**Background**

A firm that rents out packing machinery needs a floor-standing palletizing robot arm for seasonal hire. Small packers keep one for a few weeks in dry, dusty halls. Each unit is moved often and set up by new people. Crews misteach it and drive it into the ends of its travel.

**Goals**

- Carry 8 kg, gripper included, at 1.5 m from the upright axis about which the arm swings. Loads measure up to 400 x 400 mm.
- At 1.0 m from that axis, bring the tool face anywhere from 100 to 1,050 mm above the floor.
- Keep the load level within 0.5 degrees everywhere.
- Swing at least 140 degrees to each side. The swing and both arm movements reach 200 degrees a second; the load turns at 350.
- Return to a taught place within 0.5 mm.
- After a full-speed run into an end of the swing or of an arm movement, be back at work within an hour, without lifting the arm off its base.
- Let a trapped person be freed by moving the arm by hand with the drives off.

**Constraints**

- 400 arms a year, at a works cost under 7,500 euros each without the control cabinet.
- At most 200 kg with lifting gear. Folded, it stays within a 1,200 x 800 mm pallet and 1,250 mm of height.
- Floor fixing: four M16 anchors on a 330 mm square. Tool face: ISO 9409-1-50-4-M6.
- The cabinet is supplied separately. It holds the 220 V servo drives, a 24 V supply and a two-channel stop circuit. Tool air is 6 bar in 6 mm tube.
- The maker is a machine builder with its own foundry. Tooling for the whole arm may cost 80,000 euros, and two fitters with one hoist assemble it.

---

**What 8 kg at 1.5 m asks of the joints**

I put the shoulder 170 mm ahead of the waist axis and 480 mm up, with a 630 mm lower arm, a 690 mm forearm and the tool 86 mm beyond the wrist pivot. With the lower arm 70 degrees forward and the forearm level, reach is 170 + 592 + 690 + 86 = 1,538 mm.

The worst holding case is there. If the wrist stays level it only translates, so its weight acts at the wrist pivot. The load alone puts 8 x 9.81 x (0.592 + 0.690) = 101 N m on the shoulder. With the arm's own weight I estimate 380 N m at the shoulder and 150 at the elbow.

**Keeping the load level without a fifth motor**

A motor at the wrist could level the load. An emergency stop at 20 m/s2, with the load's centre 350 mm below the pivot, gives 8 x 20 x 0.35 = 56 N m. Weight and the wrist itself bring that to about 75. The small strain-wave unit that turns the tool peaks at 56 N m, so levelling would need a bigger one, out where mass costs most, plus a drive in the cabinet.

Two parallelograms in series do it with castings and ball bearings. A rear rod of 630 mm holds a triangle at the elbow upright, and an upper rod of 690 mm passes that on to the wrist's horn. The cost target favours this too.

The price is a dead centre. The horn's pin lies 30.6 degrees above level, so a forearm raised that far lines up with it. The controller stops at 19 degrees up, where the upper rod still has a lever of 244 x sin 11.6° = 49 mm. It then carries 75 / 0.049 = 1.5 kN. The rear rod's lever never falls below 115 mm, which gives 650 N.

**Where the elbow's motor sits**

A motor beside the shoulder with a push rod would take about 9 kg off the elbow. But the elbow turns 134 degrees in all. A crank with that travel ends at best 23 degrees from dead centre, with 39% of its lever left. I drive the elbow directly and accept the load on the shoulder. A balancing spring would relieve the shoulder, but it adds cost and wearing pivots, and by estimate the reducer can hold the arm without it.

**Four drives against their loads**

- **Waist:** 1.5 kW, 4.8 N m. Gears of 82/22 and a 32.54:1 cycloidal reducer make 121:1, so the motor gives 582 N m and the axis is rated at 460. With about 55 kg m2 at full reach and 16 for gears and rotor (estimated), a half-second ramp to 220 degrees a second takes 71 x 7.7 = 547 N m, within the 1,200 peak.
- **Shoulder:** 6.4 x 121 = 774 N m from the motor, so the reducer's 412 is the limit, against 380 needed. Lifting at full reach draws on the 1,029 N m peak.
- **Elbow:** 3.2 x 81 = 259 N m from the motor, 167 from the reducer, 150 needed.
- **Tool:** rated 22 N m. An 8 kg carton 400 mm square has 0.21 kg m2; reaching 410 degrees a second in 0.1 s takes 15 N m.

The reducers' own bearings carry the links, so no main axis needs a separate pair.

**A hollow waist for the harness**

A motor on the waist axis would block the cables' best path. Set 104 mm to one side, it drives a hollow centre gear, and a steel tube with a 39 mm bore carries the harness through. Clamps below and above leave at least 0.55 m to twist: 160 / 0.55 = 290 degrees a metre, within the 360 that torsion-grade cable allows.

Play here is magnified at the tool. With ground flanks, the two gear meshes give about 0.05 and 0.06 mm at full reach. Left as hobbed, the three waist gears would bring the sum to about 0.26 mm, half the allowance, so their flanks are ground.

**Iron below, aluminium above**

The base and turret are grey iron: cheap, stiff and low down. Iron arms would weigh 2.7 times as much as aluminium ones, and the shoulder has no such margin. The arms, wrist housing, triangle and rods are therefore A356, aged to T6.

The lower arm is a closed box with 7 mm walls. A twist of 530 N m (estimated) gives 530,000 / (2 x 95 x 57 x 7) = 7 MPa in plain wall. Its two windows raise that locally, so the wall there is 14 mm.

Nine castings in hard dies would far exceed the tooling money. Sand patterns suit 400 a year. They ask for 1.5 degrees of draft, about 3 mm of stock on machined faces, and windows to hold the cores. Pins, spacers and flanges are turned; covers, cable brackets and clamp rings are laser-cut. Gears are case-hardened 16MnCr5. Motors, reducers, bearings and seals are bought.

**Stops that are meant to bend**

In a runaway waist the arm carries about 0.5 x 55 x 3.84² = 405 J, and the spinning gears and rotor about 120 more. A rigid stop would pass that into a casting. Instead, soft S355 pins in polyurethane sleeves meet lugs, or at the elbow the lower arm itself, just beyond each end of travel. The sleeve takes slow touches; a hard hit bends the pin. The waist pin is turned from bar over 80 mm thick, for which S355 guarantees only 315 MPa. Its 30 mm neck then bends at 315 x 30³ / 6 = 1,420 N m, so 22 degrees of bending absorbs 545 J. A drive still pushing, with up to 1,200 N m, bends it further; how far must be worked out. The shoulder has one such pin and the elbow two.

The forearm's dip has no hard stop, because the rods could not carry one. A two-channel switch opens the stop circuit at 21 degrees above level and 89 below.

**Putting it together and keeping it running**

The centre gear and waist reducer go into the upturned turret, which is lowered onto the base. Waist drive, shoulder drive, lower arm, bench-built forearm, triangle, rods and wrist follow. Whether two fitters with one hoist can turn the turret over must be tried. The harness is made up on its connector plate and goes in from the base; split clamps and glands close round it. Gauge pins through paired holes set the zero of the shoulder, elbow and tool; the waist has a mark.

The connector plate also carries the brake buttons and a board with the encoders' two backup cells. A still loop of harness lets the plate come out for service.

**Check against the brief**

- **8 kg at 1.5 m:** reach met, 1,538 mm. Holding isn't shown: by estimate the shoulder uses 92% of its rating and the elbow 90%. Both moments must be summed piece by piece, then tested.
- **Tool height at 1.0 m:** met. The linkage reaches from below floor level to 1,194 mm, against 100 to 1,050.
- **Level within 0.5 degrees:** to be tested. At the worst angle, 0.1 mm of error in the upper rod tilts the load 0.12 degrees. Both parallelograms' errors and play must be summed.
- **Swing and speeds:** met, at 160 degrees each way and 220, 222, 270 and 410 degrees a second, against 140, 200 and 350; 4,500 rpm through 121:1 allows 223. Shoulder and elbow have their full ranges only when they move together.
- **0.5 mm return:** not shown. An arc minute of play, usual in such reducers, is 0.45 mm at full reach, and the gears add 0.11. The waist must approach places from one side, or get a closer reducer.
- **Back at work in an hour:** to be tested at the pins, missed at both ends of the dip. Pins change with the arm standing. The dip relies on controller and switch alone. Stopping the forearm from the elbow's 270 degrees a second at 20 m/s2 takes 22 degrees, and far more when the shoulder adds its 222, but the wrist's housing or motor is struck 5 after the switch. A safety-rated monitor of both axes' angles and speeds, added to the cabinet, must trigger that stop sooner. What it reads has to be worked out, since each motor has a single ordinary encoder.
- **Freeing by hand:** missed. The brakes of waist, shoulder and elbow can be released with the cabinet's key, an enable button and the axis's own button, but the push that turns the gearing backwards must be measured. Release takes 1 A at 24 V, which a dead supply can't give, so a 7 Ah battery must go out with each arm and feed the cabinet's key switch through a changeover switch. The buyer must be asked to add both switches. Without a balancer the arm sinks when released, so it must be supported. It could crush the person being freed: each arm needs a screw prop to take and raise its weight. At the wrist that is about 380 / 1.282 = 296 N at full reach and, with the forearm plumb, (380 - 150) / 0.592 = 389 N, besides the gearing's drag. Where the prop can bear has to be worked out, since the forearm may hang almost plumb and the load hides the wrist's underside.
- **Mass:** to be tested. The specified mass is 178 kg with lifting gear, from a sum over all the pieces, and the lifting frame below adds to that. The first arm must be weighed with its frame on.
- **Folded size:** met, about 1,112 x 684 x 1,120 mm over the lifting bars, against 1,200 x 800 x 1,250.
- **Lifting:** missed. The bars sit low and only 90 mm apart front to rear, so the folded arm must be steadied. Hands can't be trusted to stop 178 kg from toppling: a bolt-on frame must lift it from above its centre of mass, within the pallet's size and height and the 22 kg left. How its uprights pass the folded arm's motors, rods and harness has to be worked out.
- **Anchors, supply and air:** met: 18 mm holes on a 330 mm square, 220 V motors, 24 V brakes, 6 mm air unions.
- **Dust:** not shown. The pivots are sealed, but the base is open below, so the brake board needs a cover or coating.
- **Tool face:** met, with threads, centring bore, dowel hole and rim. The flange is 90 mm across, to take the gauge pin's hole, and at that size a gripper that centres on the standard's 63 mm rim wouldn't fit. Its front 6.5 mm is therefore turned down to 63, and the heads of its screws lie 0.5 mm behind the step. Their eight pockets each notch 18 of the rim's 360 degrees. That leaves eight lands 15 mm long, evenly spread over 60% of the rim, to centre a gripper; the four M6 screws hold it.
- **Cost and tooling:** not costed; the pieces and patterns must be priced against 7,500 and 80,000 euros. Passive levelling, no balancer, sand patterns and catalogue drives serve them.

**What keeps this arm off hire**

The dip monitor, the battery and both its switches, the brake board's cover or coating, the prop and the lifting frame aren't in the model that follows. All of them hold up the arm's release.

design.py (build123d, millimetres) builds the pieces and their assembly, and ends with product, the parts list, where each made piece names the folder of its shop programs. Its other words: bodies: what moves as one, the first standing still; joins: how the copies of a body hold; joints: a tree, each at 0 in the pose drawn; flexible: thin and springy; stops: copies that meet at the end of a range; loops: pins that close a linkage; couples: gears, screws, belts and cables; cables: drawn only; order: each copy with the way it comes from, and how far; show: about six seconds of the product at work; stands: false if it is held, hung or bolted down; mounted: what a wall, door or bench holds; yearly: how many are made in a year; spec: the ratings, loads, sizes and flows of such a product; drives: what moves each axis; tools: tool points with their payload; unit: two parts of one bought reducer or screw. Part 1 of 5:

FILE: design.py
"""Four-axis palletizing robot, 8 kg at 1.5 m, folded for shipping with its lifting bars on.

Waist, shoulder, elbow and tool are driven. Two parallelograms (rear rod, triangle, upper rod, horn) keep the tool upright.
The arm reaches toward -y. Links are built with their own z along the world's x, so that sizes across the arm hold for all of them.
"""

import functools
import math
from collections import namedtuple

from build123d import *


Seat = namedtuple("Seat", "face d depth over core", defaults=[0, 6, 0])  # a machined round face or bore, cleared from `over` above its face, round a `core` that stays
Flat = namedtuple("Flat", "face length width over", defaults=[6])  # a machined oblong face
Holes = namedtuple("Holes", "face points d depth kind pitch", defaults=["drill", None])  # kind: drill, sink, chamfer, ream, ream through, tap, tap through
Steps = namedtuple("Steps", "outside inside cone", defaults=[(), None])  # a turned piece: (diameter, from, to) for each step; the corner that leads into a seal or a bore, as (z, off the diameter, long)
Gear = namedtuple("Gear", "module teeth start end ground", defaults=[True])
StopPin = namedtuple("StopPin", "seat depth shank length boss")
Reducer = namedtuple("Reducer", "od body carrier flange case_pcd case_screws case_screw out_pcd out_angles out_screw dowel bore cord crank_radius cranks crank_gear")
Motor = namedtuple("Motor", "frame flange housing shield cap cap_length pilot pilot_length pcd screw shaft shaft_length key key_length end_screw tie")
Pivot = namedtuple("Pivot", "bore od width spacer grip head nut cap cap_pcd cap_screw spigot")
Socket = namedtuple("Socket", "centre flange screws rear front")
Plug = namedtuple("Plug", "thread grip d length tail")
Gland = namedtuple("Gland", "thread length flats height lanes")
Holder = namedtuple("Holder", "bore length width axis screws")


def face(origin, up, along=None):
    """A working face: its centre, the way that it looks, and its first axis."""
    return Plane(origin, x_dir=along or ((0, 1, 0) if up[0] else (1, 0, 0)), z_dir=up)


def polar(radius, angle, centre=(0, 0)):
    return (centre[0] + radius * math.cos(math.radians(angle)), centre[1] + radius * math.sin(math.radians(angle)))


def circle_of(pcd, count, start=0):
    return [polar(pcd / 2, start + 360 * k / count) for k in range(count)]


def grid(length, width):
    return [(i * length / 2, j * width / 2) for i, j in ((-1, -1), (1, -1), (1, 1), (-1, 1))]


def plus(a, b):
    return (a[0] + b[0], a[1] + b[1])


UP, DOWN, RIGHT, LEFT, BACK, FRONT = (0, 0, 1), (0, 0, -1), (1, 0, 0), (-1, 0, 0), (0, 1, 0), (0, -1, 0)
CENTRE = [(0, 0)]

# ---- Shop sizes
STOCK = 3  # on the machined faces of castings
DRAFT = 1.5
BLEND, SMALL_BLEND = 5, 3  # inside corners of castings
LEAD = 0.5  # lead-in chamfer of seats, bores and shaft ends
PLAY = 0.03  # off the diameter of a pilot
SLIP = 0.01  # off a journal that slides into its bearings
PRESS = 0.03  # on the diameter of a pressed pin
DIAMOND_PRESS = 0.02  # on the shank of a diamond pin, p6
PRESS_LEAD = 2  # length of the cone that leads a pressed pin from its journal up to its seat
BACKLASH, GROUND_BACKLASH = 0.06, 0.02  # times the module, off each gear's tooth as hobbed, and as ground
DRILL_POINT = 140
PITCH = {3: 0.5, 4: 0.7, 5: 0.8, 6: 1, 8: 1.25, 10: 1.5, 12: 1.75, 16: 2}
CLEAR = {3: 3.4, 4: 4.5, 5: 5.5, 6: 6.6, 8: 9, 10: 11, 12: 13.5}
HEAD = {3: 5.5, 4: 7, 5: 8.5, 6: 10, 8: 13, 10: 16, 12: 18}  # ISO 4762
SOCKET = {3: 2.5, 4: 3, 5: 4, 6: 5, 8: 6, 10: 8, 12: 10}
LOCK_NUT = {12: (18, 10.8, 14.4, 16.9), 16: (24, 14.8, 19.6, 22.6)}  # nylon insert: across flats, height of the hexagon and over all, collar

# ---- Axes, as (y, z)
SHOULDER = (-170, 480)
LOWER_ARM, LOWER_LEAN = 630, 41  # leaning back from upright
FOREARM, FOREARM_DIP = 690, 18.5  # below level
HORN = (-210, 124)  # from the wrist pivot and from the elbow to the upper rod
TAIL = (200, 50)  # from the shoulder and from the elbow to the rear rod
TOOL_OUT = 86  # from the wrist pivot to the tool axis
ELBOW = polar(LOWER_ARM, 90 - LOWER_LEAN, SHOULDER)
WRIST = polar(-FOREARM, FOREARM_DIP, ELBOW)

# ---- Bought drives; a reducer's z runs from its output face toward the motor
WAIST_RV = Reducer(224, 190, 160, (25, 47), 208, 8, 10, 120, range(10, 370, 40), 10, (60, 8), 48, 100, 61.25, (90, 210, 330), Gear(1.25, 37, 62, 72))
SHOULDER_RV = Reducer(190, 160, 146, (25, 49), 175, 16, 8, 104, (60, 90, 120, 240, 270, 300), 12, (30, 8), 24, 138, 36, (0, 180), Gear(1, 54, 12, 22))
ELBOW_RV = Reducer(145, 124, 110, (22, 42), 135, 16, 6, 76, (60, 90, 120, 240, 270, 300), 10, (23, 6), 30, 102, 27, (0, 180), Gear(1, 36, 12, 22))
RV_PINS = {WAIST_RV: 52, SHOULDER_RV: 40, ELBOW_RV: 40}
RV_SPIGOT, RV_RECESS, RV_GAP = 14, 4, 0.2  # the case's pilot, the output's pilot, and the room under the case's pilot
CORD, CORD_GROOVE, CORD_SQUEEZED = 2, 2.7, 1.6  # O-rings
THIN_CORD, THIN_GROOVE, THIN_SQUEEZED = 1.5, 2, 1.2  # round the wrist motor's short pilot
SCREW_CORD = {10: 13, 12: 16}  # mean diameter of the O-ring round an output screw that stands in the grease
WAIST_MOTOR = Motor(130, 13, 112, 18, 76, 50, 110, 5, 145, 8, 22, 44, 6, 28, 6, 57.5)
SHOULDER_MOTOR = Motor(130, 13, 135, 18, 76, 50, 110, 5, 145, 8, 22, 50, 6, 24, 6, 57.5)
ELBOW_MOTOR = Motor(110, 13, 97, 16, 65, 37, 95, 5, 130, 8, 19, 40, 6, 20, 6, 49.5)
WRIST_MOTOR = Motor(60, 8, 53, 39, 52, 26, 50, 3, 70, 5, 14, 30, 5, 14, 5, None)
MOTOR_SEAM, MOTOR_BELL, MOTOR_RIB, MOTOR_RELIEF = 1, 12, 8, 1.5  # the groove at each end of a stator's frame; the rear bell behind it; the ribs along its sides, wide and high
COLLAR = 0.7  # a motor shaft's shoulder, beyond the pilot
ENCODER_FOOT, WRIST_ENCODER_SCREWS = (8, 5), (51, 30)  # the rim by which an encoder's cap is screwed on, wide and thick; the wrist motor's cap has notches instead
ENCODER_GLAND = [(10, -1, 5), (15, 5, 13), (11, 13, 17)]  # blanked off, on the end of the cap
MOTOR_PLUGS, SOCKET_BACK = (Plug(23, 14, 26, 50, 16), Plug(17, 12, 21, 42, 12)), (52, 20)  # power and encoder, so that neither fits the other's socket
WRIST_PLUGS, TOOL_PLUG = (Plug(12, 9, 15, 30, 9), Plug(8, 7, 11, 26, 6)), Plug(12, 9, 15, 26, 8)
WAVE_OD, WAVE_FLANGE, WAVE_SPIGOT, WAVE_DEPTH, WAVE_OUTPUT, WAVE_CUP, WAVE_RATIO = 90, 8, 72, 29, 70, 50, 50  # strain wave unit
WAVE_PCD, WAVE_OUT_PCD, WAVE_SCREWS, WAVE_PILOT = 81, 60, 8, 20
WRIST_OUTLETS = [(62, 8), (104, 0)]  # height and reach of the wrist motor's two lead outlets
CRANK_D, CRANK_SPAN, CRANK_CAMS = 14, (24, 53), (30, 42)
WAVE_WIDTH = 10  # of the wave generator
PINION_WASHER, GENERATOR_WASHER = (30, 5, 6), (20, 4, 5)  # across, thick, screw

# ---- Pivots: two sealed ball bearings in a boss, on a pin that is pressed into the other link
ROD_PIVOT = Pivot(15, 32, 9, 5, 20, 22, 12, 46, 39, 3, 16)  # 6002
ELBOW_PIVOT = Pivot(20, 42, 12, 12, 62, 28, 16, 58, 50, 4, 21)  # 6004
WRIST_PIVOT = ELBOW_PIVOT._replace(spacer=32)
PIVOT_GAP, PIVOT_LIP, PIN_HEAD, CAP_THICK = 2, 3, 3, 3
CAP_GAP = 0.3  # under a cap's rim, so that its spigot clamps the outer rings
CENTRE_HOLE = 3  # deep, at 60 degrees, in the end of each pin
CAP_START = 90  # angle of a cap's first screw


def boss_length(p):
    return PIVOT_LIP + 2 * p.width + p.spacer + p.spigot


# ---- Stops: soft pins in polyurethane sleeves, met 2 to 3 degrees beyond the controller's range.
# The sleeve takes a slow touch. A runaway bends the pin, long before its seat or the lug yields, and pin and sleeve are changed with the robot standing
STOP_SLEEVE, SLEEVE_LENGTH, SLEEVE_STRETCH = 44, 42, 0.6  # a sleeve is stretched onto its pin
STOP_PLAY, STOP_ROOT = 0.05, 3  # off a pin's seat, and the radius at the foot of its shank
WAIST_STOP, WAIST_LUG = (136, 167), (118, 40, 202)  # the pin's radius and angle; the inner radius, width and top of the lug across from it
WAIST_PIN, WAIST_PIN_NECK = StopPin(48, 8, 26.6, 104, 84), 30
WAIST_PIN_FLANGE, WAIST_PIN_PCD, WAIST_PIN_BLOCK = (80, 15), 64, (110, 80, 24)
SHOULDER_STOP, SHOULDER_ENDS = (137, -26), (-3, 114)  # the pin's radius and angle on the lower arm, and where it meets the barrel's two lugs
SHOULDER_PIN, EAR_Z, EAR_RECESS, EAR_FLOOR = StopPin(44, 54, 26.6, 85, 74), (-163, -90), 12, 4  # its seat is sunk in the arm's ear, to give it room to bend
SHOULDER_LUG, SHOULDER_LUG_X = [(94, -40), (118, 0, 24), (152, 0, 4), (152, 34, 10), (52, 70), (40, 60)], (-52, -24)  # its side view, from the face that is met
# The forearm's two pins meet the lower arm at the ends of the elbow's range, and take 160 J by bending 18 degrees at 17 kN, with 90 MPa on their seats. A keeper washer holds each
ELBOW_STOP_R, ELBOW_STOP_ANGLES, FORE_PIN = 118, (171, 24), StopPin(36, 44, 20.6, 73, 60)
KEEPER_OFFSET, KEEPER_ANGLES, KEEPER_WASHER = 27, (90, 204), (8.4, 24, 2)

# ---- Dip limit. The levelling linkage takes no stop's load: a switch in the forearm opens the stop circuit when one of the triangle's two dogs comes before it
DIP_TRIPS, DIP_SWITCH_AT = (-21, 89), (100, 48)  # degrees below level; the switch's radius and angle on the forearm
DIP_SWITCH, DIP_SWITCH_IN, DIP_SWITCH_NUT, DIP_GAP = 18, 8, (24, 4), 2  # its thread, how far it is screwed in, its lock nut, and its distance from a dog
DOG_D, DOG_X = 30, -124

# ---- Mastering: with the arm folded, a gauge pin goes through a pair of reamed holes across shoulder, elbow and tool axis; the waist has its lug and mark
GAUGE, TOOL_GAUGE, GAUGE_DEPTH = 6, 4, 12
SHOULDER_GAUGE, ELBOW_GAUGE = (102, 35), (80.5, 211)  # radius, and angle above level

# ---- Harness: each lead's diameter and its place in its bundle
TRUNK = 19  # the arm harness in its braid
LANES = [(10, (-4, 11)), (6, (5.5, 12.5)), (10, (10, -6)), (6, (12.5, 4)), (TRUNK, (-6, -4.5))]  # through the waist: its own and the shoulder's power and encoder, and the arm harness
ARM_LEADS = {"elbow power": (9, (-5, 0)), "elbow encoder": (6, (0, -6.2)), "wrist power": (5, (6, 3)), "wrist encoder": (4, (6.5, -3)), "tool": (4, (2, 0)), "air": (6, (0.5, 6.2)), "earth": (3, (-4.5, 6.5)),
             "dip switch": (3, (-4.8, -6.3))}
FORE_LEADS = {"wrist power": (5.5, 2), "wrist encoder": (3.5, -5), "tool": (-3, -5), "dip switch": (-6, 0.5), "air": (-0.5, 5.5)}
CONDUIT, WRIST_CONDUIT = 25, 18  # slit, with bores of 20 and 14
HOLDER, WAIST_CLAMP, HOLDER_WALL, HOLDER_EAR = Holder(CONDUIT, 24, 54, 22, 42), Holder(38, 24, 66, 26, 55), 4, 7

# ---- Base
DRUM_R, DRUM_WALL = 172, 7
RIM_R, RIM_BOTTOM, RIM_TOP = 195, 177, 205
FLOOR_FLANGE, FLOOR_FLAT, FLOOR_RELIEF = 18, 188, (110, 5)
ANCHOR_SQUARE, ANCHOR_HOLE, ANCHOR_SPOT = 330, 18, 32  # M16 floor anchors
FLOOR_DOWEL, FLOOR_DOWEL_D = (159, 139), 8
FOOT, FOOT_HEIGHT = [(88, 134), (146, 204, 14), (178, 210, 14), (209, 178, 14), (193, 60), (140, 60)], 28
INNER_RIB = ((93, 132), (148, 199), 10, [(0, 20), (0, 116), (10, 112, 6), (78, 31, 10), (84, 20)])  # from, toward, thickness, side view
OUTER_RIB = ((186, 55), (202, 177), 12, [(0, 20), (0, 178), (36, 178), (66, 80, 60), (118, 31, 10), (122, 20)])
DECK_BOTTOM, DECK_TOP, DECK_SEAT, DECK_UNDER = (148, 153), 163, 165, 141  # its underside rises from the hub to the wall
RIM_GROOVE, SOLE_GROOVE = (187, 196), (188, 9)  # outer radius and top of the hollows under the rim and the floor flange
RIM_MARKS, RIM_MARK_Z, RIM_MARK_D = (-8, 24), 184, 12
STRAP_X, STRAP_Y, STRAP_PAD = 198, 45, 38
STRAP_POCKET = (20, 40, 28)  # in each pad, under its strap
STRAP_THICK, STRAP_WIDTH, STRAP_BOTTOM, STRAP_TOP = 16, 30, 4, 162
BAR_HEIGHTS, STRAP_SCREW_HEIGHTS, BAR_TUBE, BAR_LENGTH = (75, 145), (16, 40), (25, 13), 116
PANEL_Y, PANEL_Z, PANEL_WINDOW, PANEL_SIZE, PANEL_SCREWS = 188, 80, (136, 84), (164, 112, 3), (150, 98)
SILL_R = 180  # out to this radius the window's sill is cored down to the floor flange
GALLERY, DRAIN_AT, DRAIN_Y, DRAIN_RIB = (94, 3), (-19.5, 36, 151), 168, 24  # spent grease gathers under the waist reducer and leaves at the back
DRAIN_PLUG, VENT_PLUG = (14, 10, 7), (10, 8, 5)  # thread, length, socket
BASE_EARTH_ANGLE = 70  # between two of the reducer's screws
WAIST_OUT = DECK_SEAT - RV_RECESS
TUBE_D, TUBE_BORE, TUBE_FLANGE, TUBE_PCD, TUBE_TOP = 45, 39, (72, 6), 60, 300
TUBE_GROMMET = (46, 5, TUBE_BORE + 1, 12, 36)  # its rim, across and thick; its shank, across and long; its bore
BASE_CLAMP_R, BASE_CLAMP_Z, BASE_CLAMP_THREAD = 116, 146, 11  # the harness's fixed end hangs from a pad under the deck
BASE_CLAMP_AXIS = (BASE_CLAMP_R, 0, BASE_CLAMP_Z - WAIST_CLAMP.axis)
SERVICE_LOOP = [((-78, 86, 126), (-0.9, -0.4, -0.4)), ((-104, 36, 66), (0.4, -0.7, -1)), ((-24, 22, 30), (1, 0.35, 0)), ((78, 72, 98), (1, -0.3, 0.7))]  # from the sockets to the clamp
BASE_LOOP = [((110, -90, 92), (-0.6, -1, -0.9)), ((56, -114, 50), (-1, 0.15, -0.4)), ((10, -84, 38), (-0.65, 1, 0)), ((-6, -34, 56), (0, 1, 0.7))]  # from the clamp to the tube

# ---- Turret
SKIRT_BOTTOM, SKIRT_TOP, SKIRT_R, SKIRT_WALL = WAIST_OUT + WAIST_RV.flange[1], 277, (174, 167), 7
TURRET_CEILING, TURRET_PAD, GEAR_ROOM = 265, 290, 178
COLUMN_X, TUB_WALL, FRONT_SLOPE = -78, 8, 0.41
TUB_FRONT, TUB_CORNER, TUB_RIM, TUB_PEAK = -172, 25, 365, 455
TUB_BELLY, TUB_SIDE, TUB_END = ((92, -113), (125, -184)), ((142, -55), (136, -55)), (112, 95)  # at the skirt's foot and at the peak
TUB_GUSSET, TUB_SLOPE = [(-28, 455), (22, 421), (47, 365)], 20
TUB_BLEND = [(-1, 10), (2, 3), (9, -1)]  # above the skirt, and out from the wall
CROSS_WALL, CROSS_GUSSET = (-84, 358), [(47, 358), (-26, 446)]  # the gusset rises to the barrel and takes the waist's torque
SEAT_RING, NOSE_WEB = (105, 98), (16, 140)  # the ring's radius at the reducer and above it; the web from it to the nose
COLUMN_REAR, COLUMN_FLANGE = [(-44, 496), (28, SKIRT_TOP)], 26
COLUMN_TOE = [(-14, 390), (2, SKIRT_TOP - 1), (52, SKIRT_TOP - 1), (32, SKIRT_TOP + 4, 20)]  # it spreads the rear flange's pull into the deck
BARREL_R, BARREL_X, BARREL_BEVEL = 108, (-81, -18), 15
MOTOR_PAD, MOTOR_WALL, SHOULDER_MOTOR_X = 134, 20, 15
SHOULDER_OUT = -111
FRONT_LUG = (-20, 26, [(-170, 212), (-197, 212, 5), (-228, 304, 9), (-200, 310)])  # centre, width, side view
SIDE_LUG = ((150, -22), 24, 335)
ANCHOR_PAD_X, ANCHOR_PAD, ANCHOR_PAD_SIZE, ANCHOR_SCREWS = -172, (-70, 262), (100, 64), (70, 36)
TURRET_HOLDER, WAIST_BRACKET_Z, WAIST_BRACKET = (-150, 335), 292, 90
GREASE_PORT = (62, -40)
CLOCKING_BORE = 46  # it is bored with the shoulder reducer's seat, and the motor's pilot is centred on it
WAIST_PINION_GEAR, WHEEL_GEAR, SUN_GEAR = Gear(2, 22, 245.5, 263), Gear(2, 82, 248, 262), Gear(1.25, 61, 222.5, 234)
WAIST_MOTOR_Y = WHEEL_GEAR.module * (WHEEL_GEAR.teeth + WAIST_PINION_GEAR.teeth) / 2
WHEEL_SEAT, WHEEL_PRESS = 62, 0.04  # the wheel is pressed onto the centre gear
JOURNAL_CLOSURE = 0.01  # the wheel closes the thin journal beside it, which is ground larger by as much
THIN_BEARING, THIN_BEARING_Z = (55, 72, 9), (212, 264)  # 6811
BEARING_SPRING, BEARING_SPRING_FITTED, BEARING_SPRING_FREE = (65, 71.6, 0.8), 2.8, 5  # a wave washer on the upper outer ring
TUBE_SEAL, SHOULDER_SEAL, ELBOW_SEAL = (45, 62, 8), (35, 52, 7), (30, 47, 7)
SEAL_ROOM = 0.3  # a seal's bore is deeper than the seal
SEAL_LEAD = (3.5, 5)  # off the diameter, long: the cone that leads a shaft into its seal, DIN 3760

# ---- Lower arm; a beam's rows are (x, y0, y1, z0, z1, chamfer at z0, chamfer at z1)
ARM_WALL = 7
LOWER_PARTING = -110
HUB_R, HUB_Z, HUB_DISH, HUB_WEB = 97, (-168, -107), 84, 22
HEAD_R, HEAD_Z, HEAD_DISH, HEAD_WEB, HEAD_BOSS = 72, (-120, -48), 61, 20, 40
LOWER_SIDES = (-146, -82)
LOWER_ROWS = [(50, -76, 76, -164, -97, 14, 10), (110, -67, 67, -162, -97, 14, 10), (150, -62, 62, -155, -92, 14, 12), (190, -58, 58, *LOWER_SIDES, 14, 14),
              (450, -51, 51, *LOWER_SIDES, 14, 14), (510, -49, 49, -120, -58, 8, 8), (545, -48, 48, -120, -56, 8, 8), (600, -48, 48, -119, -55, 8, 8)]
LOWER_HOLDER, LOWER_INLET, LOWER_OUTLET, LOWER_WINDOW = 206, 306, 338, 392  # along the arm
LOWER_EARTH, LOWER_EARTH_TURN = (232, -30), 35
HEAD_GREASE = (36, -54, -62)  # the elbow's nipple feeds a crank gear's pocket, so that the grease passes through the reducer to the forearm's vent
ARM_GLAND, FORE_GLAND = Gland(36, 9, 41, 30, [(TRUNK, (0, 0))]), Gland(25, 8, 30, 27, [(ARM_LEADS[name][0], lane) for name, lane in FORE_LEADS.items()])  # split; their holes pass the plugs
TOOL_SOCKET = Gland(16, 7, 20, 22, [])
SHOULDER_RING, ELBOW_RING, RING_THICK = (76, 132), (52, 101), 5  # steel rings that spread the output screws' preload over the aluminium
WINDOW, COVER, COVER_SCREWS = (64, 40), (94, 66, 2), (80, 50)
WINDOW_WALL, WINDOW_PAD, WINDOW_RAMP = 14, (268, 475), 28  # a pad inside the lower arm carries the twist round its windows: wall there, from and to, and its ramp
ELBOW_OUT = HEAD_Z[1] - RV_RECESS

# ---- Forearm; it reaches toward its own -x
FORE_PARTING, FORE_SIDE, FORE_R, FORE_TAIL = -27, 42, 88, 128
FORE_END_R, FORE_END_Z = 46, (-86, -24)
FORE_ROWS = [(x, y0, y1, -FORE_SIDE, FORE_SIDE, 12, 18) for x, y0, y1 in (
    (135, 42, 100), (90, 10, 140), (62, 0, 147), (-60, 0, 139), (-115, 2, 134), (-155, 6, 130), (-158, 7, 132), (-220, 14, 123),
    (-292, 10, 113), (-295, 10, 110), (-370, -2, 98), (-460, -20, 83), (-562, -38, 66))]
FORE_ARCH = [(-58, -62, 3, 3), (-88, -31, 4, 5), (-120, -9, 7, 10), (-155, 6, 12, 18)]  # it blends the beam's underside into the housing: x, y, and the chamfer on each side
FORE_CORE_END = (80, 50, 142, *FORE_ROWS[0][3:])
FORE_CRANK = [(-645, -45, 54, -85, -16, 6, 7), (-697, -43, 44, -85, -22, 4, 3)]
FORE_WALL = 6
FORE_WINDOW, FORE_SOCKET, FORE_INLET = (-190, 69), (-150, 56), (44, 98)
FORE_PLATE_AT, FORE_PLATE_TILT, FORE_PLATE, FORE_PLATE_SCREWS, FORE_PLATE_WINDOW = (-482, 29), 10, (172, 46, 2.5), (124, 34), (96, 20)
FORE_STOPS = [polar(ELBOW_STOP_R, angle) for angle in ELBOW_STOP_ANGLES]
KEEPERS = [polar(KEEPER_OFFSET, angle, stop) for angle, stop in zip(KEEPER_ANGLES, FORE_STOPS)]
WRIST_SOCKETS, WRIST_SOCKET, WRIST_SOCKET_SCREWS = [(-6, -8), (-6, 9)], (20, 13), [(-15, 0), (-5, 0)]  # on the inside of the forearm's cover: places, length and height, screws
FORE_VENT = (48, -67, 15)  # with the forearm plumb it is high
ADAPTER_D, ADAPTER_THICK, ADAPTER_PCD, ADAPTER_PILOT = 172, 13, 156, (100, 10)
ELBOW_MOTOR_X = FORE_SIDE + ADAPTER_THICK
ELBOW_BRACKET_AT, ELBOW_BRACKET, ARM_BRACKET = (78, 66), 145, 78  # and the height of each bracket's holder
ELBOW_HOLDER_TURN = 50  # toward the lower arm, so that the conduit bends to no less than three diameters over the elbow's range
BRACKET_THICK, BRACKET_BEND, BRACKET_WIDTH, BRACKET_FOOT, BRACKET_SCREWS = 5, 10, 34, 38, (29, 9)
CLIP_EYE, CLIP_TURN = (-16, 11), -35
LEAD_SLOT, PLATE_TONGUE, PLATE_CLIP = (56, 16, (12, 0)), (42, 32), (-38, 16)  # the tongue's length and angle
EDGING = 1.5  # the wall of an oblong grommet

# ---- Triangle, rods and anchor
TRIANGLE_PARTING, TRIANGLE_WEB, TRIANGLE_HUB_R, TRIANGLE_BOSS_D = -145, (-158, -132), 62, 66
TRIANGLE_ARMS = [(HORN, 100, 40), (TAIL, 72, 40)]  # each one's end, and its widths at the hub and there
DOGS = [polar(DIP_SWITCH_AT[0], DIP_SWITCH_AT[1] + trip + side * math.degrees(DOG_D / 2 / DIP_SWITCH_AT[0])) for trip, side in zip(DIP_TRIPS, (-1, 1))]
RIB, WEB = 7, 8  # rim and web of the ribbed links
BOSS_D, EYE_D, ROD_DEPTH, ROD_WIDTH = 47, 35, 25, 16
UPPER_ROD_X, REAR_ROD_X = -100, -178
TRIANGLE_LIP = ELBOW_OUT - ELBOW_PIVOT.grip - PIVOT_GAP
ROD_HALF = ROD_PIVOT.grip / 2 + PIVOT_GAP
ANCHOR_WEB, ANCHOR_LEG = (-226, -196), (76, 44)

# ---- Wrist, about its pivot
BOWL_R, BOWL_WALL, BOWL_BOTTOM, BOWL_FLOOR, BOWL_RIM = 54, 8, -103, -56, (-47, -22)
WRIST_BOSS_R, WRIST_LIP = 38, FORE_END_Z[1] + PIVOT_GAP
WRIST_SIDE = 54
HORN_ROWS = [(-76, -50, -30, -118, -84), (-46, -72, -21, -132, -84), (13, -85, -35, -168, -124), (62, -88, -47, -206, -148), (104, -87, -51, -227, -172), (122, -87, -51, -230, -180)]  # z, x0, x1, y0, y1
FRONT_PADS, FRONT_PAD_Y, FRONT_PAD_WIDTH, FRONT_PAD_HOLES = 15, -145, 14, (-93, -77, -61)
SIDE_PAD_AT, SIDE_PAD_TILT, SIDE_PAD, SIDE_PAD_PITCH = (-14, -62), 62, (62, 14), 20
HORN_CLIP, HORN_CLIP_TURN = (-24, -152, -4), 80
FLANGE_D, FLANGE_THICK = 90, 22
ISO_PCD, ISO_CENTRE, ISO_DEPTH, ISO_RIM = 50, 31.5, 6, (63, 6.5)  # ISO 9409-1-50-4-M6; the rim's diameter and length
WAVE_OUT = BOWL_BOTTOM - WAVE_FLANGE - 1

# ---- Connector plate and board
POWER_SOCKET = Socket((-24, 20), (93, 43, 5), (83, 32), (59, 34, 20), (73, 43, 29))  # heavy-duty bulkhead housing, size 10B
SIGNAL_SOCKET = Socket((47, 20), (44.5, 44.5, 3), (34.9, 34.9), (35, 35, 14), (38.1, 38.1, 23))  # MIL-DTL-5015, shell 24
PANEL_BUTTONS, BUTTON_D, EARTH_STUD = [(x, -24) for x in range(-24, 31, 18)], 12, (47, -33)  # waist, shoulder, elbow, enable
BUTTON_DEPTH, BUTTON_NUT = 18, (14, 3)
AIR_INLET, UNION_D, UNION_REAR, UNION_NUT = (-44, -19), 14, 22, (17, 4)  # bulkhead unions for 6 mm tube
EARTH_WASHER, EARTH_NUT, EARTH_LUG, EARTH_TURN = (5.3, 10, 0.6), (8, 2.7), (0.8, 16), 90  # the lug's thickness and reach
BOARD, BOARD_AT, BOARD_SCREWS, BOARD_POST = (128, 46, 1.6), (0, -18), (119, 22), 60
BOARD_INPUT, BOARD_OUTPUT, BOARD_BACKUP, BOARD_BUTTON_Y, BOARD_PLUG = (-40, 17.5), (-12, 17.5), (31, 17.5), -14, 7  # its connectors, and their height
CELLS, CELL_PEGS, CELL_PEG_D = (-29, 29), [(23.25, 6), (-23.25, -6)], 2.6  # the two AA holders on its back, and the fixing holes of each

# ---- Machined features of the castings
def out_points(rv):
    return [polar(rv.out_pcd / 2, a) for a in rv.out_angles]


def case_points(rv):
    return circle_of(rv.case_pcd, rv.case_screws, 180 / rv.case_screws)


def motor_points(motor):
    return circle_of(motor.pcd, 4, 45)


def cap_points(p):
    return circle_of(p.cap_pcd, 3, CAP_START)


def dowel_point(rv):
    return [polar(rv.dowel[0], 90 if len(rv.cranks) == 2 else 270)]


def turned_over(points):
    """The same points, on a face that looks the other way."""
    return [(x, -y) for x, y in points]


def output_mount(rv, at, web):
    """The pilot, dowel and screw holes where a link takes a reducer's output; `at` is the output's face."""
    return [Seat(at.offset(RV_RECESS), rv.carrier, RV_RECESS), Holes(at, out_points(rv), CLEAR[rv.out_screw], web + STOCK), Holes(at, dowel_point(rv), rv.dowel[1], 11, "ream")]


def screw_seals(rv, at):
    """A recess for an O-ring round each output screw."""
    return Holes(at, out_points(rv), SCREW_CORD[rv.out_screw] + 3, CORD_SQUEEZED, "sink")


def seal_seat(at, seal):
    return Seat(at, seal[1], seal[2] + SEAL_ROOM, 1)


def pin_lead(p, at, points=CENTRE):
    return Holes(at, points, p.bore + 1, LEAD, "chamfer")


def pin_bore(p, at, points=CENTRE):
    """The reamed hole that a pivot's pin is pressed into, from the face `at`."""
    return [Holes(at, points, p.bore + 1, p.grip + 1, "ream through"), pin_lead(p, at, points)]


def case_mount(rv, at, depth):
    """The pilot and threads where a housing takes a reducer's case; `at` is the flange's face."""
    return [Seat(at, rv.body, RV_SPIGOT + RV_GAP, 1), Holes(at, case_points(rv), rv.case_screw, depth, "tap")]


def gauge_hole(at, point, d=GAUGE):
    return Holes(at, [point], d, GAUGE_DEPTH, "ream")


def holder_points(holder):
    return [(0, side * holder.screws / 2) for side in (-1, 1)]


def pivot_seat(p, lip, boss):
    """Both faces of a pivot's boss, its bearing seat and its cap's threads; `lip` is the face toward the other link, looking into the boss."""
    mouth, back = lip.offset(boss_length(p)), face(lip.origin, tuple(-lip.z_dir))
    return [Seat(back, boss), Seat(back, p.od - 5, PIVOT_LIP + 0.5, 0), Seat(mouth, boss), Seat(mouth, p.od, boss_length(p) - PIVOT_LIP), Holes(mouth, cap_points(p), p.cap_screw, 2.5 * p.cap_screw, "tap")]


def grease_port(at, points, depth, sunk=STOCK):
    return [Holes(at.offset(sunk), points, 16, sunk, "sink"), Holes(at, points, 9, depth), Holes(at, points, 10, 11, "tap", 1)]


BRACKET_POINTS = [(BRACKET_SCREWS[0], side * BRACKET_SCREWS[1]) for side in (-1, 1)]
SOLE, DECK, UNDER_DECK = face((0, 0, 0), DOWN), face((0, 0, WAIST_OUT), UP), face((0, 0, DECK_UNDER), DOWN)
BASE_CLAMP_FACE, BASE_CLAMP_TOP = face((BASE_CLAMP_R, 0, BASE_CLAMP_Z), DOWN, FRONT), face((BASE_CLAMP_R, 0, BASE_CLAMP_Z + BASE_CLAMP_THREAD), UP, FRONT)
STRAP_FACES = [face((side * STRAP_X, y, 0), (side, 0, 0), (0, side, 0)) for side in (1, -1) for y in (-STRAP_Y, STRAP_Y)]
PANEL = face((0, PANEL_Y, PANEL_Z), BACK, LEFT)
DRAIN, BASE_EARTH = face((DRAIN_AT[0], DRAIN_Y, DRAIN_AT[2]), BACK, LEFT), face((*polar(WAIST_RV.out_pcd / 2, BASE_EARTH_ANGLE), DECK_UNDER), DOWN, (*polar(1, BASE_EARTH_ANGLE), 0))
BASE_CUTS = [
    Flat(SOLE, 440, 440), Holes(SOLE, grid(ANCHOR_SQUARE, ANCHOR_SQUARE), ANCHOR_HOLE, FOOT_HEIGHT),
    Holes(SOLE, [(side * FLOOR_DOWEL[0], FLOOR_DOWEL[1]) for side in (-1, 1)], FLOOR_DOWEL_D, FOOT_HEIGHT, "ream through"),
    Seat(UNDER_DECK, 156), Seat(UNDER_DECK, TUBE_D + 2 * CORD_GROOVE, CORD_SQUEEZED, 0), Holes(UNDER_DECK, circle_of(TUBE_PCD, 4, 45), 5, 9, "tap"), Holes(BASE_EARTH, CENTRE, 5, 9, "tap"),
    Seat(face((0, 0, RIM_TOP), UP), 2 * RIM_R + 4), Seat(DECK.offset(RV_RECESS), 184), *output_mount(WAIST_RV, DECK, WAIST_OUT - DECK_UNDER),
    Seat(DECK, *GALLERY, 0), Seat(DECK.offset(-GALLERY[1]), TUBE_D, WAIST_OUT - GALLERY[1] - DECK_UNDER + 1, 1), Holes(DECK, [DRAIN_AT[:2]], 11, WAIST_OUT - DRAIN_AT[2], "sink"),
    Holes(face((0, 0, FOOT_HEIGHT), UP), grid(ANCHOR_SQUARE, ANCHOR_SQUARE), ANCHOR_SPOT, 2, "sink"),
    Holes(BASE_CLAMP_TOP.offset(8), holder_points(WAIST_CLAMP), 8, 8, "sink"), Holes(BASE_CLAMP_TOP, holder_points(WAIST_CLAMP), 5, BASE_CLAMP_THREAD, "tap through"),
    *[cut for at in STRAP_FACES for cut in (Flat(at.shift_origin(at.from_local_coords((0, STRAP_TOP / 2))), STRAP_PAD + 6, STRAP_TOP + 24),
                                            Holes(at, [(0, z) for z in BAR_HEIGHTS], 12, 21, "tap"), Holes(at, [(0, z) for z in STRAP_SCREW_HEIGHTS], 8, 17, "tap"))],
    Flat(PANEL, PANEL_SIZE[0] + 14, PANEL_SIZE[1] + 14), Holes(PANEL, grid(*PANEL_SCREWS), 5, 11, "tap"),
    Holes(DRAIN.offset(DRUM_R - DRAIN_Y), CENTRE, 18, DRUM_R - DRAIN_Y, "sink"), Holes(DRAIN, CENTRE, 12.5, DRAIN_Y - DRAIN_AT[1] - 1), Holes(DRAIN, CENTRE, DRAIN_PLUG[0], DRAIN_PLUG[1] + 4, "tap", 1.5)]

TURRET_SEAT, TURRET_TOP = face((0, 0, SKIRT_BOTTOM), DOWN), face((0, 0, TURRET_PAD), UP)
WAIST_MOTOR_FACE, TUBE_SEAL_FACE = face((0, WAIST_MOTOR_Y, TURRET_PAD), UP), face((0, 0, THIN_BEARING_Z[1] + THIN_BEARING[2] + BEARING_SPRING_FITTED), DOWN)
BARREL_FACE, SHOULDER_MOTOR_FACE = face((BARREL_X[0], *SHOULDER), LEFT), face((SHOULDER_MOTOR_X, *SHOULDER), RIGHT)
SHOULDER_FLANGE = face((SHOULDER_OUT + SHOULDER_RV.flange[1], *SHOULDER), LEFT)
ANCHOR_FACE, WAIST_BRACKET_FACE = face((ANCHOR_PAD_X, *ANCHOR_PAD), LEFT), face((WAIST_CLAMP.axis, 0, WAIST_BRACKET_Z), UP)
WAIST_BRACKET_PAD = face(WAIST_BRACKET_FACE.from_local_coords((BRACKET_SCREWS[0] - 2, 0)), UP)
WAIST_PIN_FACE = face((*polar(*WAIST_STOP), SKIRT_TOP + STOCK), UP, (*polar(1, WAIST_STOP[1]), 0))
WAIST_PIN_POINTS = circle_of(WAIST_PIN_PCD, 4, 45)
ANCHOR_DOWELS = [(-16, 0), (16, 0)]
TURRET_HOLDER_FACE = face((COLUMN_X, *TURRET_HOLDER), LEFT)
SHOULDER_VENT = face((-41, SHOULDER[0], SHOULDER[1] + BARREL_R - 1), UP)
PINION_POCKET = (54, 58)  # across, deep
TURRET_CUTS = [
    Seat(TURRET_SEAT, 2 * SKIRT_R[0] + 50), *case_mount(WAIST_RV, TURRET_SEAT, 22),
    Seat(face((0, 0, TURRET_CEILING), DOWN), THIN_BEARING[1], TUBE_SEAL_FACE.origin.Z - TURRET_CEILING), seal_seat(TUBE_SEAL_FACE, TUBE_SEAL),
    Holes(TURRET_TOP.offset(STOCK), [GREASE_PORT], 16, STOCK, "sink"), Holes(TURRET_TOP, [GREASE_PORT], 10, TURRET_PAD - TURRET_CEILING, "tap through", 1),
    Seat(WAIST_PIN_FACE, WAIST_PIN.boss + 4), Seat(WAIST_PIN_FACE, WAIST_PIN.seat, WAIST_PIN_BLOCK[2] + 1), Holes(WAIST_PIN_FACE, WAIST_PIN_POINTS, 8, 17, "tap"),
    Flat(WAIST_BRACKET_PAD, BRACKET_WIDTH + 4, BRACKET_WIDTH + 12), Holes(WAIST_BRACKET_FACE, BRACKET_POINTS, 5, 10, "tap"),
    Flat(WAIST_MOTOR_FACE, MOTOR_PAD + 2, MOTOR_PAD + 8), Seat(WAIST_MOTOR_FACE, WAIST_MOTOR.pilot, WAIST_MOTOR.pilot_length + CORD_SQUEEZED), Seat(WAIST_MOTOR_FACE, *PINION_POCKET),
    Holes(WAIST_MOTOR_FACE, motor_points(WAIST_MOTOR), WAIST_MOTOR.screw, 15, "tap"), *grease_port(SHOULDER_VENT, CENTRE, 38),
    Seat(BARREL_FACE, 2 * BARREL_R + 4), Seat(BARREL_FACE, SHOULDER_RV.od + 1, SHOULDER_FLANGE.origin.X - BARREL_X[0]), *case_mount(SHOULDER_RV, SHOULDER_FLANGE, 18),
    Seat(face((SHOULDER_MOTOR_X - MOTOR_WALL, *SHOULDER), LEFT), CLOCKING_BORE, 7, 1), gauge_hole(BARREL_FACE, polar(SHOULDER_GAUGE[0], -SHOULDER_GAUGE[1])), Holes(TURRET_HOLDER_FACE, holder_points(HOLDER), 5, TUB_WALL, "tap through"),
    Flat(ANCHOR_FACE, ANCHOR_PAD_SIZE[0] + 8, ANCHOR_PAD_SIZE[1] + 8), Holes(ANCHOR_FACE, grid(*ANCHOR_SCREWS), 10, 19, "tap"), Holes(ANCHOR_FACE, ANCHOR_DOWELS, 8, 11, "ream"),
    Flat(SHOULDER_MOTOR_FACE, MOTOR_PAD + 6, MOTOR_PAD + 6), Seat(SHOULDER_MOTOR_FACE, SHOULDER_MOTOR.pilot, SHOULDER_MOTOR.pilot_length + CORD_SQUEEZED),
    seal_seat(SHOULDER_MOTOR_FACE.offset(-SHOULDER_MOTOR.pilot_length - CORD_SQUEEZED), SHOULDER_SEAL), Holes(SHOULDER_MOTOR_FACE, motor_points(SHOULDER_MOTOR), SHOULDER_MOTOR.screw, 15, "tap")]

HUB_FACE, HEAD_FACE = face((0, 0, SHOULDER_OUT), UP), face((LOWER_ARM, 0, ELBOW_OUT), UP)
HUB_SCREW_FACE, HEAD_SCREW_FACE = face((0, 0, SHOULDER_OUT - HUB_WEB), DOWN), face((LOWER_ARM, 0, ELBOW_OUT - HEAD_WEB), DOWN)
LOWER_HOLDER_FACE, LOWER_COVER_FACE = face((LOWER_HOLDER, 0, LOWER_SIDES[0]), DOWN), face((LOWER_WINDOW, 0, LOWER_SIDES[0]), DOWN)
LOWER_OUTLET_FACE, ARM_BRACKET_FACE = face((LOWER_OUTLET, 0, LOWER_SIDES[1]), UP), face((LOWER_OUTLET + HOLDER.axis, 0, LOWER_SIDES[1]), UP)
LOWER_EARTH_FACE = face((*LOWER_EARTH, LOWER_SIDES[0]), DOWN, (*polar(1, LOWER_EARTH_TURN), 0))
EAR_FACE, EAR_SCREW_FACE = face((*polar(*SHOULDER_STOP), EAR_Z[1]), UP), face((*polar(*SHOULDER_STOP), EAR_Z[1] - EAR_RECESS - SHOULDER_PIN.depth - EAR_FLOOR), DOWN)
HEAD_GREASE_FACE = face((LOWER_ARM + HEAD_GREASE[0], *HEAD_GREASE[1:]), FRONT)
LOWER_GAUGES = [(polar(radius, angle - 90 + LOWER_LEAN, centre), row[3], row[4]) for (radius, angle), centre, row in ((SHOULDER_GAUGE, (0, 0), LOWER_ROWS[0]), (ELBOW_GAUGE, (LOWER_ARM, 0), LOWER_ROWS[-2]))]
LOWER_CUTS = [
    Seat(HUB_FACE.offset(RV_RECESS), 2 * HUB_R + 2, 0, 12), *output_mount(SHOULDER_RV, HUB_FACE, HUB_WEB), screw_seals(SHOULDER_RV, HUB_FACE), Seat(HUB_SCREW_FACE, SHOULDER_RING[1] + 1),
    Holes(HUB_SCREW_FACE, CENTRE, 10, HUB_WEB, "tap through", 1), Seat(EAR_FACE, SHOULDER_PIN.boss + 2), Seat(EAR_FACE, SHOULDER_PIN.seat, EAR_RECESS + SHOULDER_PIN.depth),
    Holes(EAR_SCREW_FACE.offset(STOCK), CENTRE, 14, STOCK, "sink"), Holes(EAR_SCREW_FACE, CENTRE, CLEAR[6], EAR_FLOOR),
    Holes(HEAD_FACE, [(HEAD_GREASE[0], 0)], 9, ELBOW_OUT - HEAD_GREASE[2] + 2), *grease_port(HEAD_GREASE_FACE, CENTRE, -HEAD_GREASE[1], 12),
    Seat(HEAD_FACE.offset(RV_RECESS), 2 * HEAD_R + 4), *output_mount(ELBOW_RV, HEAD_FACE, HEAD_WEB), screw_seals(ELBOW_RV, HEAD_FACE), Seat(HEAD_SCREW_FACE, ELBOW_RING[1] + 1, core=ELBOW_RING[0] - 2),
    *[cut for point, outer, inner in LOWER_GAUGES for cut in (gauge_hole(face((0, 0, inner), UP), point), Holes(face((*point, outer), DOWN), CENTRE, GAUGE + 2, inner - outer - GAUGE_DEPTH))],
    *pin_bore(ELBOW_PIVOT, HEAD_FACE), Seat(face((LOWER_ARM, 0, ELBOW_OUT - ELBOW_PIVOT.grip), DOWN), HEAD_BOSS + 6),
    Holes(LOWER_HOLDER_FACE, holder_points(HOLDER), 5, ARM_WALL, "tap through"), Holes(LOWER_EARTH_FACE, CENTRE, 5, ARM_WALL, "tap through"), Holes(LOWER_COVER_FACE, grid(*COVER_SCREWS), 4, 8, "tap"),
    Holes(LOWER_OUTLET_FACE, CENTRE, ARM_GLAND.thread, ARM_WALL, "tap through", 1.5), Holes(ARM_BRACKET_FACE, BRACKET_POINTS, 5, ARM_WALL, "tap through")]

FORE_LEFT, FORE_RIGHT = face((0, 0, -FORE_SIDE), DOWN), face((0, 0, FORE_SIDE), UP)
FORE_STOP_FACES, DIP_SWITCH_FACE = [face((*point, -FORE_SIDE), DOWN) for point in FORE_STOPS], face((*polar(*DIP_SWITCH_AT), -FORE_SIDE), DOWN)
ELBOW_FLANGE = face((0, 0, ELBOW_OUT + ELBOW_RV.flange[1]), DOWN)
ADAPTER_SEAT = face((0, 0, FORE_SIDE - ADAPTER_PILOT[1] - 2), DOWN)  # it is bored from the reducer's side, in line with the reducer's seat
FORE_END_LEFT, FORE_END_RIGHT = face((-FOREARM, 0, FORE_END_Z[0]), DOWN), face((-FOREARM, 0, FORE_END_Z[1]), UP)
FORE_COVER_FACE, ELBOW_BRACKET_FACE = face((*FORE_WINDOW, -FORE_SIDE), DOWN), face((*ELBOW_BRACKET_AT, FORE_SIDE), UP)
FORE_PLATE_FACE = face((*FORE_PLATE_AT, FORE_SIDE), UP, (*polar(1, FORE_PLATE_TILT), 0))
AIR_OUTLET = face((*FORE_PLATE_AT, -FORE_SIDE), DOWN)  # across from the plate's window
FORE_VENT_FACE = face(FORE_VENT, FRONT)
ADAPTER_POINTS = circle_of(ADAPTER_PCD, 6, 0)
FORE_CUTS = [
    Seat(FORE_LEFT, ELBOW_RV.od + 1, ELBOW_FLANGE.origin.Z + FORE_SIDE), *case_mount(ELBOW_RV, ELBOW_FLANGE, 17),
    Seat(ADAPTER_SEAT, ADAPTER_PILOT[0], FORE_SIDE - ADAPTER_SEAT.origin.Z, 1), gauge_hole(FORE_LEFT, polar(ELBOW_GAUGE[0], FOREARM_DIP - ELBOW_GAUGE[1])),
    Seat(FORE_END_LEFT, 44), *pin_bore(WRIST_PIVOT, FORE_END_LEFT), Holes(FORE_COVER_FACE, grid(*COVER_SCREWS), 4, FORE_WALL, "tap through"), Holes(AIR_OUTLET, CENTRE, UNION_D, FORE_WALL, "tap through", 1),
    *[Seat(at, FORE_PIN.seat, FORE_PIN.depth) for at in FORE_STOP_FACES], Holes(FORE_LEFT, turned_over(KEEPERS), 8, 17, "tap"), Holes(DIP_SWITCH_FACE, CENTRE, DIP_SWITCH, FORE_WALL, "tap through", 1),
    Seat(FORE_RIGHT, 2 * FORE_R + 2), Seat(FORE_RIGHT, ADAPTER_PILOT[0] + 2 * CORD_GROOVE, CORD_SQUEEZED, 0), Holes(FORE_RIGHT, ADAPTER_POINTS, 6, 16, "tap"),
    Seat(FORE_END_RIGHT, 2 * FORE_END_R + 2, 0, 14),
    *[Holes(FORE_RIGHT, [point], fitting.thread, FORE_WALL, "tap through", 1.5) for point, fitting in ((FORE_SOCKET, TOOL_SOCKET), (FORE_INLET, FORE_GLAND))], Holes(ELBOW_BRACKET_FACE, BRACKET_POINTS, 5, 10, "tap"),
    Holes(FORE_PLATE_FACE, grid(*FORE_PLATE_SCREWS), 4, FORE_WALL, "tap through"), Holes(FORE_PLATE_FACE, [PLATE_CLIP], 5, FORE_WALL, "tap through"),
    *grease_port(FORE_VENT_FACE, CENTRE, 42, 12)]

TRIANGLE_HUB_LIP = face((0, 0, TRIANGLE_LIP), DOWN)
TRIANGLE_FRONT_LIP, TRIANGLE_REAR_LIP = face((*HORN, UPPER_ROD_X - ROD_HALF), DOWN), face((*TAIL, REAR_ROD_X + ROD_HALF), UP)

TRIANGLE_CUTS = [*pivot_seat(ELBOW_PIVOT, TRIANGLE_HUB_LIP, TRIANGLE_BOSS_D + 4), *pivot_seat(ROD_PIVOT, TRIANGLE_FRONT_LIP, BOSS_D + 4), *pivot_seat(ROD_PIVOT, TRIANGLE_REAR_LIP, BOSS_D + 4),
                 *[Seat(face((*dog, DOG_X), UP), DOG_D + 6) for dog in DOGS]]

ANCHOR_FOOT = (ANCHOR_PAD[0] - SHOULDER[0] - TAIL[0], ANCHOR_PAD[1] - SHOULDER[1] - TAIL[1])
ANCHOR_LIP, ANCHOR_SOLE, ANCHOR_BACK = face((0, 0, REAR_ROD_X - ROD_HALF), DOWN), face((*ANCHOR_FOOT, ANCHOR_PAD_X), UP), face((*ANCHOR_FOOT, ANCHOR_WEB[0] + 8), DOWN)
ANCHOR_CUTS = [*pivot_seat(ROD_PIVOT, ANCHOR_LIP, BOSS_D + 4), Flat(ANCHOR_SOLE, ANCHOR_PAD_SIZE[0] + 8, ANCHOR_PAD_SIZE[1] + 8), Holes(ANCHOR_SOLE, grid(*ANCHOR_SCREWS), CLEAR[10], ANCHOR_PAD_X - ANCHOR_WEB[0]),
               Holes(ANCHOR_SOLE, ANCHOR_DOWELS, 8, 11, "ream"), Holes(ANCHOR_BACK.offset(8), grid(*ANCHOR_SCREWS), 18, 8, "sink")]


def rod_cuts(length):
    """A rod's two pins enter from opposite sides, so both mouths of its bores have a lead-in."""
    half, eyes = ROD_PIVOT.grip / 2, [(0, 0), (length, 0)]
    return [*[Seat(face((*eye, side * half), (0, 0, side)), EYE_D + 5) for side in (1, -1) for eye in eyes], *pin_bore(ROD_PIVOT, face((0, 0, half), UP), eyes), pin_lead(ROD_PIVOT, face((0, 0, -half), DOWN), eyes)]


WRIST_BOSS_LIP, WAVE_FACE, WRIST_MOTOR_FACE = face((WRIST_LIP, 0, 0), RIGHT), face((0, -TOOL_OUT, BOWL_BOTTOM), DOWN), face((0, -TOOL_OUT, BOWL_FLOOR), UP)
FRONT_PAD_FACE = face((0, FRONT_PAD_Y, 0), FRONT)
SIDE_PAD_FACE = face((WRIST_SIDE + 4, *SIDE_PAD_AT), RIGHT, (0, *polar(1, SIDE_PAD_TILT)))
SIDE_PAD_POINTS = [(k * SIDE_PAD_PITCH, 0) for k in (-1, 0, 1)]
HORN_CLIP_FACE = face(HORN_CLIP, RIGHT, (0, *polar(1, HORN_CLIP_TURN)))
WAVE_POINTS, WAVE_OUT_POINTS = circle_of(WAVE_PCD, WAVE_SCREWS, 22.5), circle_of(WAVE_OUT_PCD, WAVE_SCREWS, 22.5)
WAVE_GAUGE = (0, -WAVE_PCD / 2)  # at the back, seen from below
WRIST_CUTS = [
    *pivot_seat(WRIST_PIVOT, WRIST_BOSS_LIP, 2 * WRIST_BOSS_R + 4), *pivot_seat(ROD_PIVOT, face((UPPER_ROD_X + ROD_HALF, *HORN), RIGHT), BOSS_D + 4), Holes(SIDE_PAD_FACE, SIDE_PAD_POINTS, 5, 10, "tap"), Holes(HORN_CLIP_FACE, CENTRE, 5, 10, "tap"),
    Seat(WAVE_FACE, 2 * BOWL_R + 20), Seat(WAVE_FACE, WAVE_SPIGOT, WAVE_DEPTH + CORD_SQUEEZED), Seat(WAVE_FACE.offset(-WAVE_DEPTH - CORD_SQUEEZED), WRIST_MOTOR.pilot, BOWL_FLOOR - BOWL_BOTTOM - WAVE_DEPTH, 1), Holes(WAVE_FACE, WAVE_POINTS, 4, 11, "tap"),
    gauge_hole(WAVE_FACE, WAVE_GAUGE, TOOL_GAUGE),
    Seat(WRIST_MOTOR_FACE, 2 * (BOWL_R - BOWL_WALL) - 4), Seat(WRIST_MOTOR_FACE, WRIST_MOTOR.pilot + 2 * THIN_GROOVE, THIN_SQUEEZED, 0), Holes(WRIST_MOTOR_FACE, motor_points(WRIST_MOTOR), WRIST_MOTOR.screw, 10, "tap"),
    Holes(FRONT_PAD_FACE, [(x, z) for x in (-FRONT_PADS, FRONT_PADS) for z in FRONT_PAD_HOLES], 5, 7, "tap")]


# ---- Turned pieces
def pin_steps(p):
    """From the head, through the link that it is pressed into, to the nut; z = 0 is the lip of the boss."""
    start, end, stack, seat, journal = -PIVOT_GAP - p.grip, -PIVOT_GAP - 1, PIVOT_LIP + 2 * p.width + p.spacer, p.bore + 1 + PRESS, p.bore - SLIP
    return Steps([(p.head, start - PIN_HEAD, start), (seat, start, end), (journal, end, stack - 3), (p.nut - 3, stack - 3, stack), (p.nut, stack, stack + LOCK_NUT[p.nut][2] + LEAD)], cone=(end, seat - journal, PRESS_LEAD))


def inner_spacer_steps(p, length):
    return Steps([(p.bore + 5, 0, length)], [(p.bore + 0.2, 0, length)])


def outer_spacer_steps(p):
    return Steps([(p.od - 0.1, 0, p.spacer)], [(p.od - 5, 0, p.spacer)])


def cap_steps(p):
    return Steps([(p.od - 0.1, -p.spigot - CAP_GAP, 0), (p.cap, 0, CAP_THICK)], [(p.od - 5, -p.spigot - CAP_GAP, 0)])


def washer_steps(d, thick, _):
    return Steps([(d, 0, thick)])


def tip_circle(gear):
    return gear.module * (gear.teeth + 2)


def pinion_steps(motor, seal, reach, gear):
    """A sleeve on the motor's shaft, with a long nose that reaches through the reducer; z = 0 is the reducer's output face."""
    mouth, floor, tip = reach - motor.pilot_length - COLLAR, reach - motor.shaft_length - 1, tip_circle(gear)
    return Steps([(tip, gear.start, gear.end), (15, gear.end, gear.end + 14), (tip, gear.end + 14, floor - 8), (seal[0], floor - 8, mouth)], [(motor.shaft, floor, mouth)], (floor - 8, *SEAL_LEAD))


def stop_pin_steps(p):
    """z = 0 is the foot of the shank."""
    return Steps([(p.seat - STOP_PLAY, -p.depth, 0), (p.shank, 0, p.length)])


PINION_GEAR, KEYWAY_OVER, CHIP_GROOVE = Gear(1, 18, 11, 23, ground=False), 2.8, (4, 3.2)
SHOULDER_PINION = pinion_steps(SHOULDER_MOTOR, SHOULDER_SEAL, SHOULDER_MOTOR_X - SHOULDER_OUT, PINION_GEAR)
ELBOW_PINION = pinion_steps(ELBOW_MOTOR, ELBOW_SEAL, ELBOW_MOTOR_X - ELBOW_OUT, PINION_GEAR)
WAIST_PINION_TOP = TURRET_PAD - WAIST_MOTOR.pilot_length - COLLAR
WAIST_PINION = Steps([(tip_circle(WAIST_PINION_GEAR), *WAIST_PINION_GEAR[2:4]), (36, WAIST_PINION_GEAR.end, WAIST_PINION_TOP)], [(WAIST_MOTOR.shaft, WAIST_PINION_GEAR.start, WAIST_PINION_TOP)])
JOURNALS = [(z, z + THIN_BEARING[2]) for z in THIN_BEARING_Z]
CENTRE_GEAR = Steps([(THIN_BEARING[0], *JOURNALS[0]), (60, JOURNALS[0][1], SUN_GEAR.start), (tip_circle(SUN_GEAR), *SUN_GEAR[2:4]), (70, SUN_GEAR.end, WHEEL_GEAR.start), (WHEEL_SEAT + WHEEL_PRESS, *WHEEL_GEAR[2:4]),
                     (60, WHEEL_GEAR.end, JOURNALS[1][0]), (THIN_BEARING[0] + JOURNAL_CLOSURE, *JOURNALS[1])], [(TUBE_D + 3, JOURNALS[0][0], JOURNALS[1][1])])
CENTRE_WHEEL = Steps([(tip_circle(WHEEL_GEAR), *WHEEL_GEAR[2:4])], [(WHEEL_SEAT, *WHEEL_GEAR[2:4])])
CABLE_TUBE = Steps([(TUBE_FLANGE[0], -TUBE_FLANGE[1], 0), (TUBE_D - PLAY, 0, TUBE_TOP - DECK_UNDER)], [(TUBE_BORE, -TUBE_FLANGE[1], TUBE_TOP - DECK_UNDER)], (TUBE_TOP - DECK_UNDER, *SEAL_LEAD))
TUBE_HOLES = [Holes(face((0, 0, -TUBE_FLANGE[1]), DOWN), circle_of(TUBE_PCD, 4, 45), CLEAR[5], TUBE_FLANGE[1])]
ADAPTER_SEAL = ADAPTER_THICK - ELBOW_MOTOR.pilot_length - CORD_SQUEEZED
ADAPTER_FLOOR = ADAPTER_SEAL - ELBOW_SEAL[2] - SEAL_ROOM
ADAPTER = Steps([(ADAPTER_PILOT[0] - PLAY, -ADAPTER_PILOT[1], 0), (ADAPTER_D, 0, ADAPTER_THICK)],
                [(40, -ADAPTER_PILOT[1], ADAPTER_FLOOR), (ELBOW_SEAL[1], ADAPTER_FLOOR, ADAPTER_SEAL), (ELBOW_MOTOR.pilot, ADAPTER_SEAL, ADAPTER_THICK)])
ADAPTER_FACE = face((0, 0, ADAPTER_THICK), UP)
ADAPTER_HOLES = [Holes(ADAPTER_FACE, ADAPTER_POINTS, 11, 5, "sink"), Holes(ADAPTER_FACE, ADAPTER_POINTS, CLEAR[6], ADAPTER_THICK), Holes(ADAPTER_FACE, motor_points(ELBOW_MOTOR), ELBOW_MOTOR.screw, ADAPTER_THICK, "tap through")]
TOOL_FLANGE = Steps([(ISO_RIM[0], -FLANGE_THICK, ISO_RIM[1] - FLANGE_THICK), (FLANGE_D, ISO_RIM[1] - FLANGE_THICK, 0), (WAVE_PILOT - PLAY, 0, 3)], [(ISO_CENTRE, -FLANGE_THICK, ISO_DEPTH - FLANGE_THICK)])
TOOL_FACE = face((0, 0, -FLANGE_THICK), DOWN)
FLANGE_HOLES = [Holes(TOOL_FACE, WAVE_OUT_POINTS, 10, 12, "sink"), Holes(TOOL_FACE, WAVE_OUT_POINTS, CLEAR[5], FLANGE_THICK), Holes(TOOL_FACE, circle_of(ISO_PCD, 4, 45), 6, 12, "tap"), Holes(TOOL_FACE, [(ISO_PCD / 2, 0)], 6, 8, "ream"),
                Holes(TOOL_FACE.offset(-ISO_RIM[1]), [WAVE_GAUGE], TOOL_GAUGE, FLANGE_THICK - ISO_RIM[1] + 1, "ream through")]
STOP_PIN, ELBOW_STOP_PIN = stop_pin_steps(SHOULDER_PIN), stop_pin_steps(FORE_PIN)
STOP_PIN_HOLE = Holes(face((0, 0, -SHOULDER_PIN.depth), DOWN), CENTRE, 6, 14, "tap")
WAIST_PIN_TOP, WAIST_PIN_STEP = -WAIST_PIN.depth - WAIST_PIN_FLANGE[1], WAIST_PIN.length - SLEEVE_LENGTH
WAIST_STOP_PIN = Steps([(WAIST_PIN_FLANGE[0], WAIST_PIN_TOP, -WAIST_PIN.depth), stop_pin_steps(WAIST_PIN).outside[0], (WAIST_PIN_NECK, 0, WAIST_PIN_STEP), (WAIST_PIN.shank, WAIST_PIN_STEP, WAIST_PIN.length)])
WAIST_PIN_HEAD = face((0, 0, WAIST_PIN_TOP), DOWN)
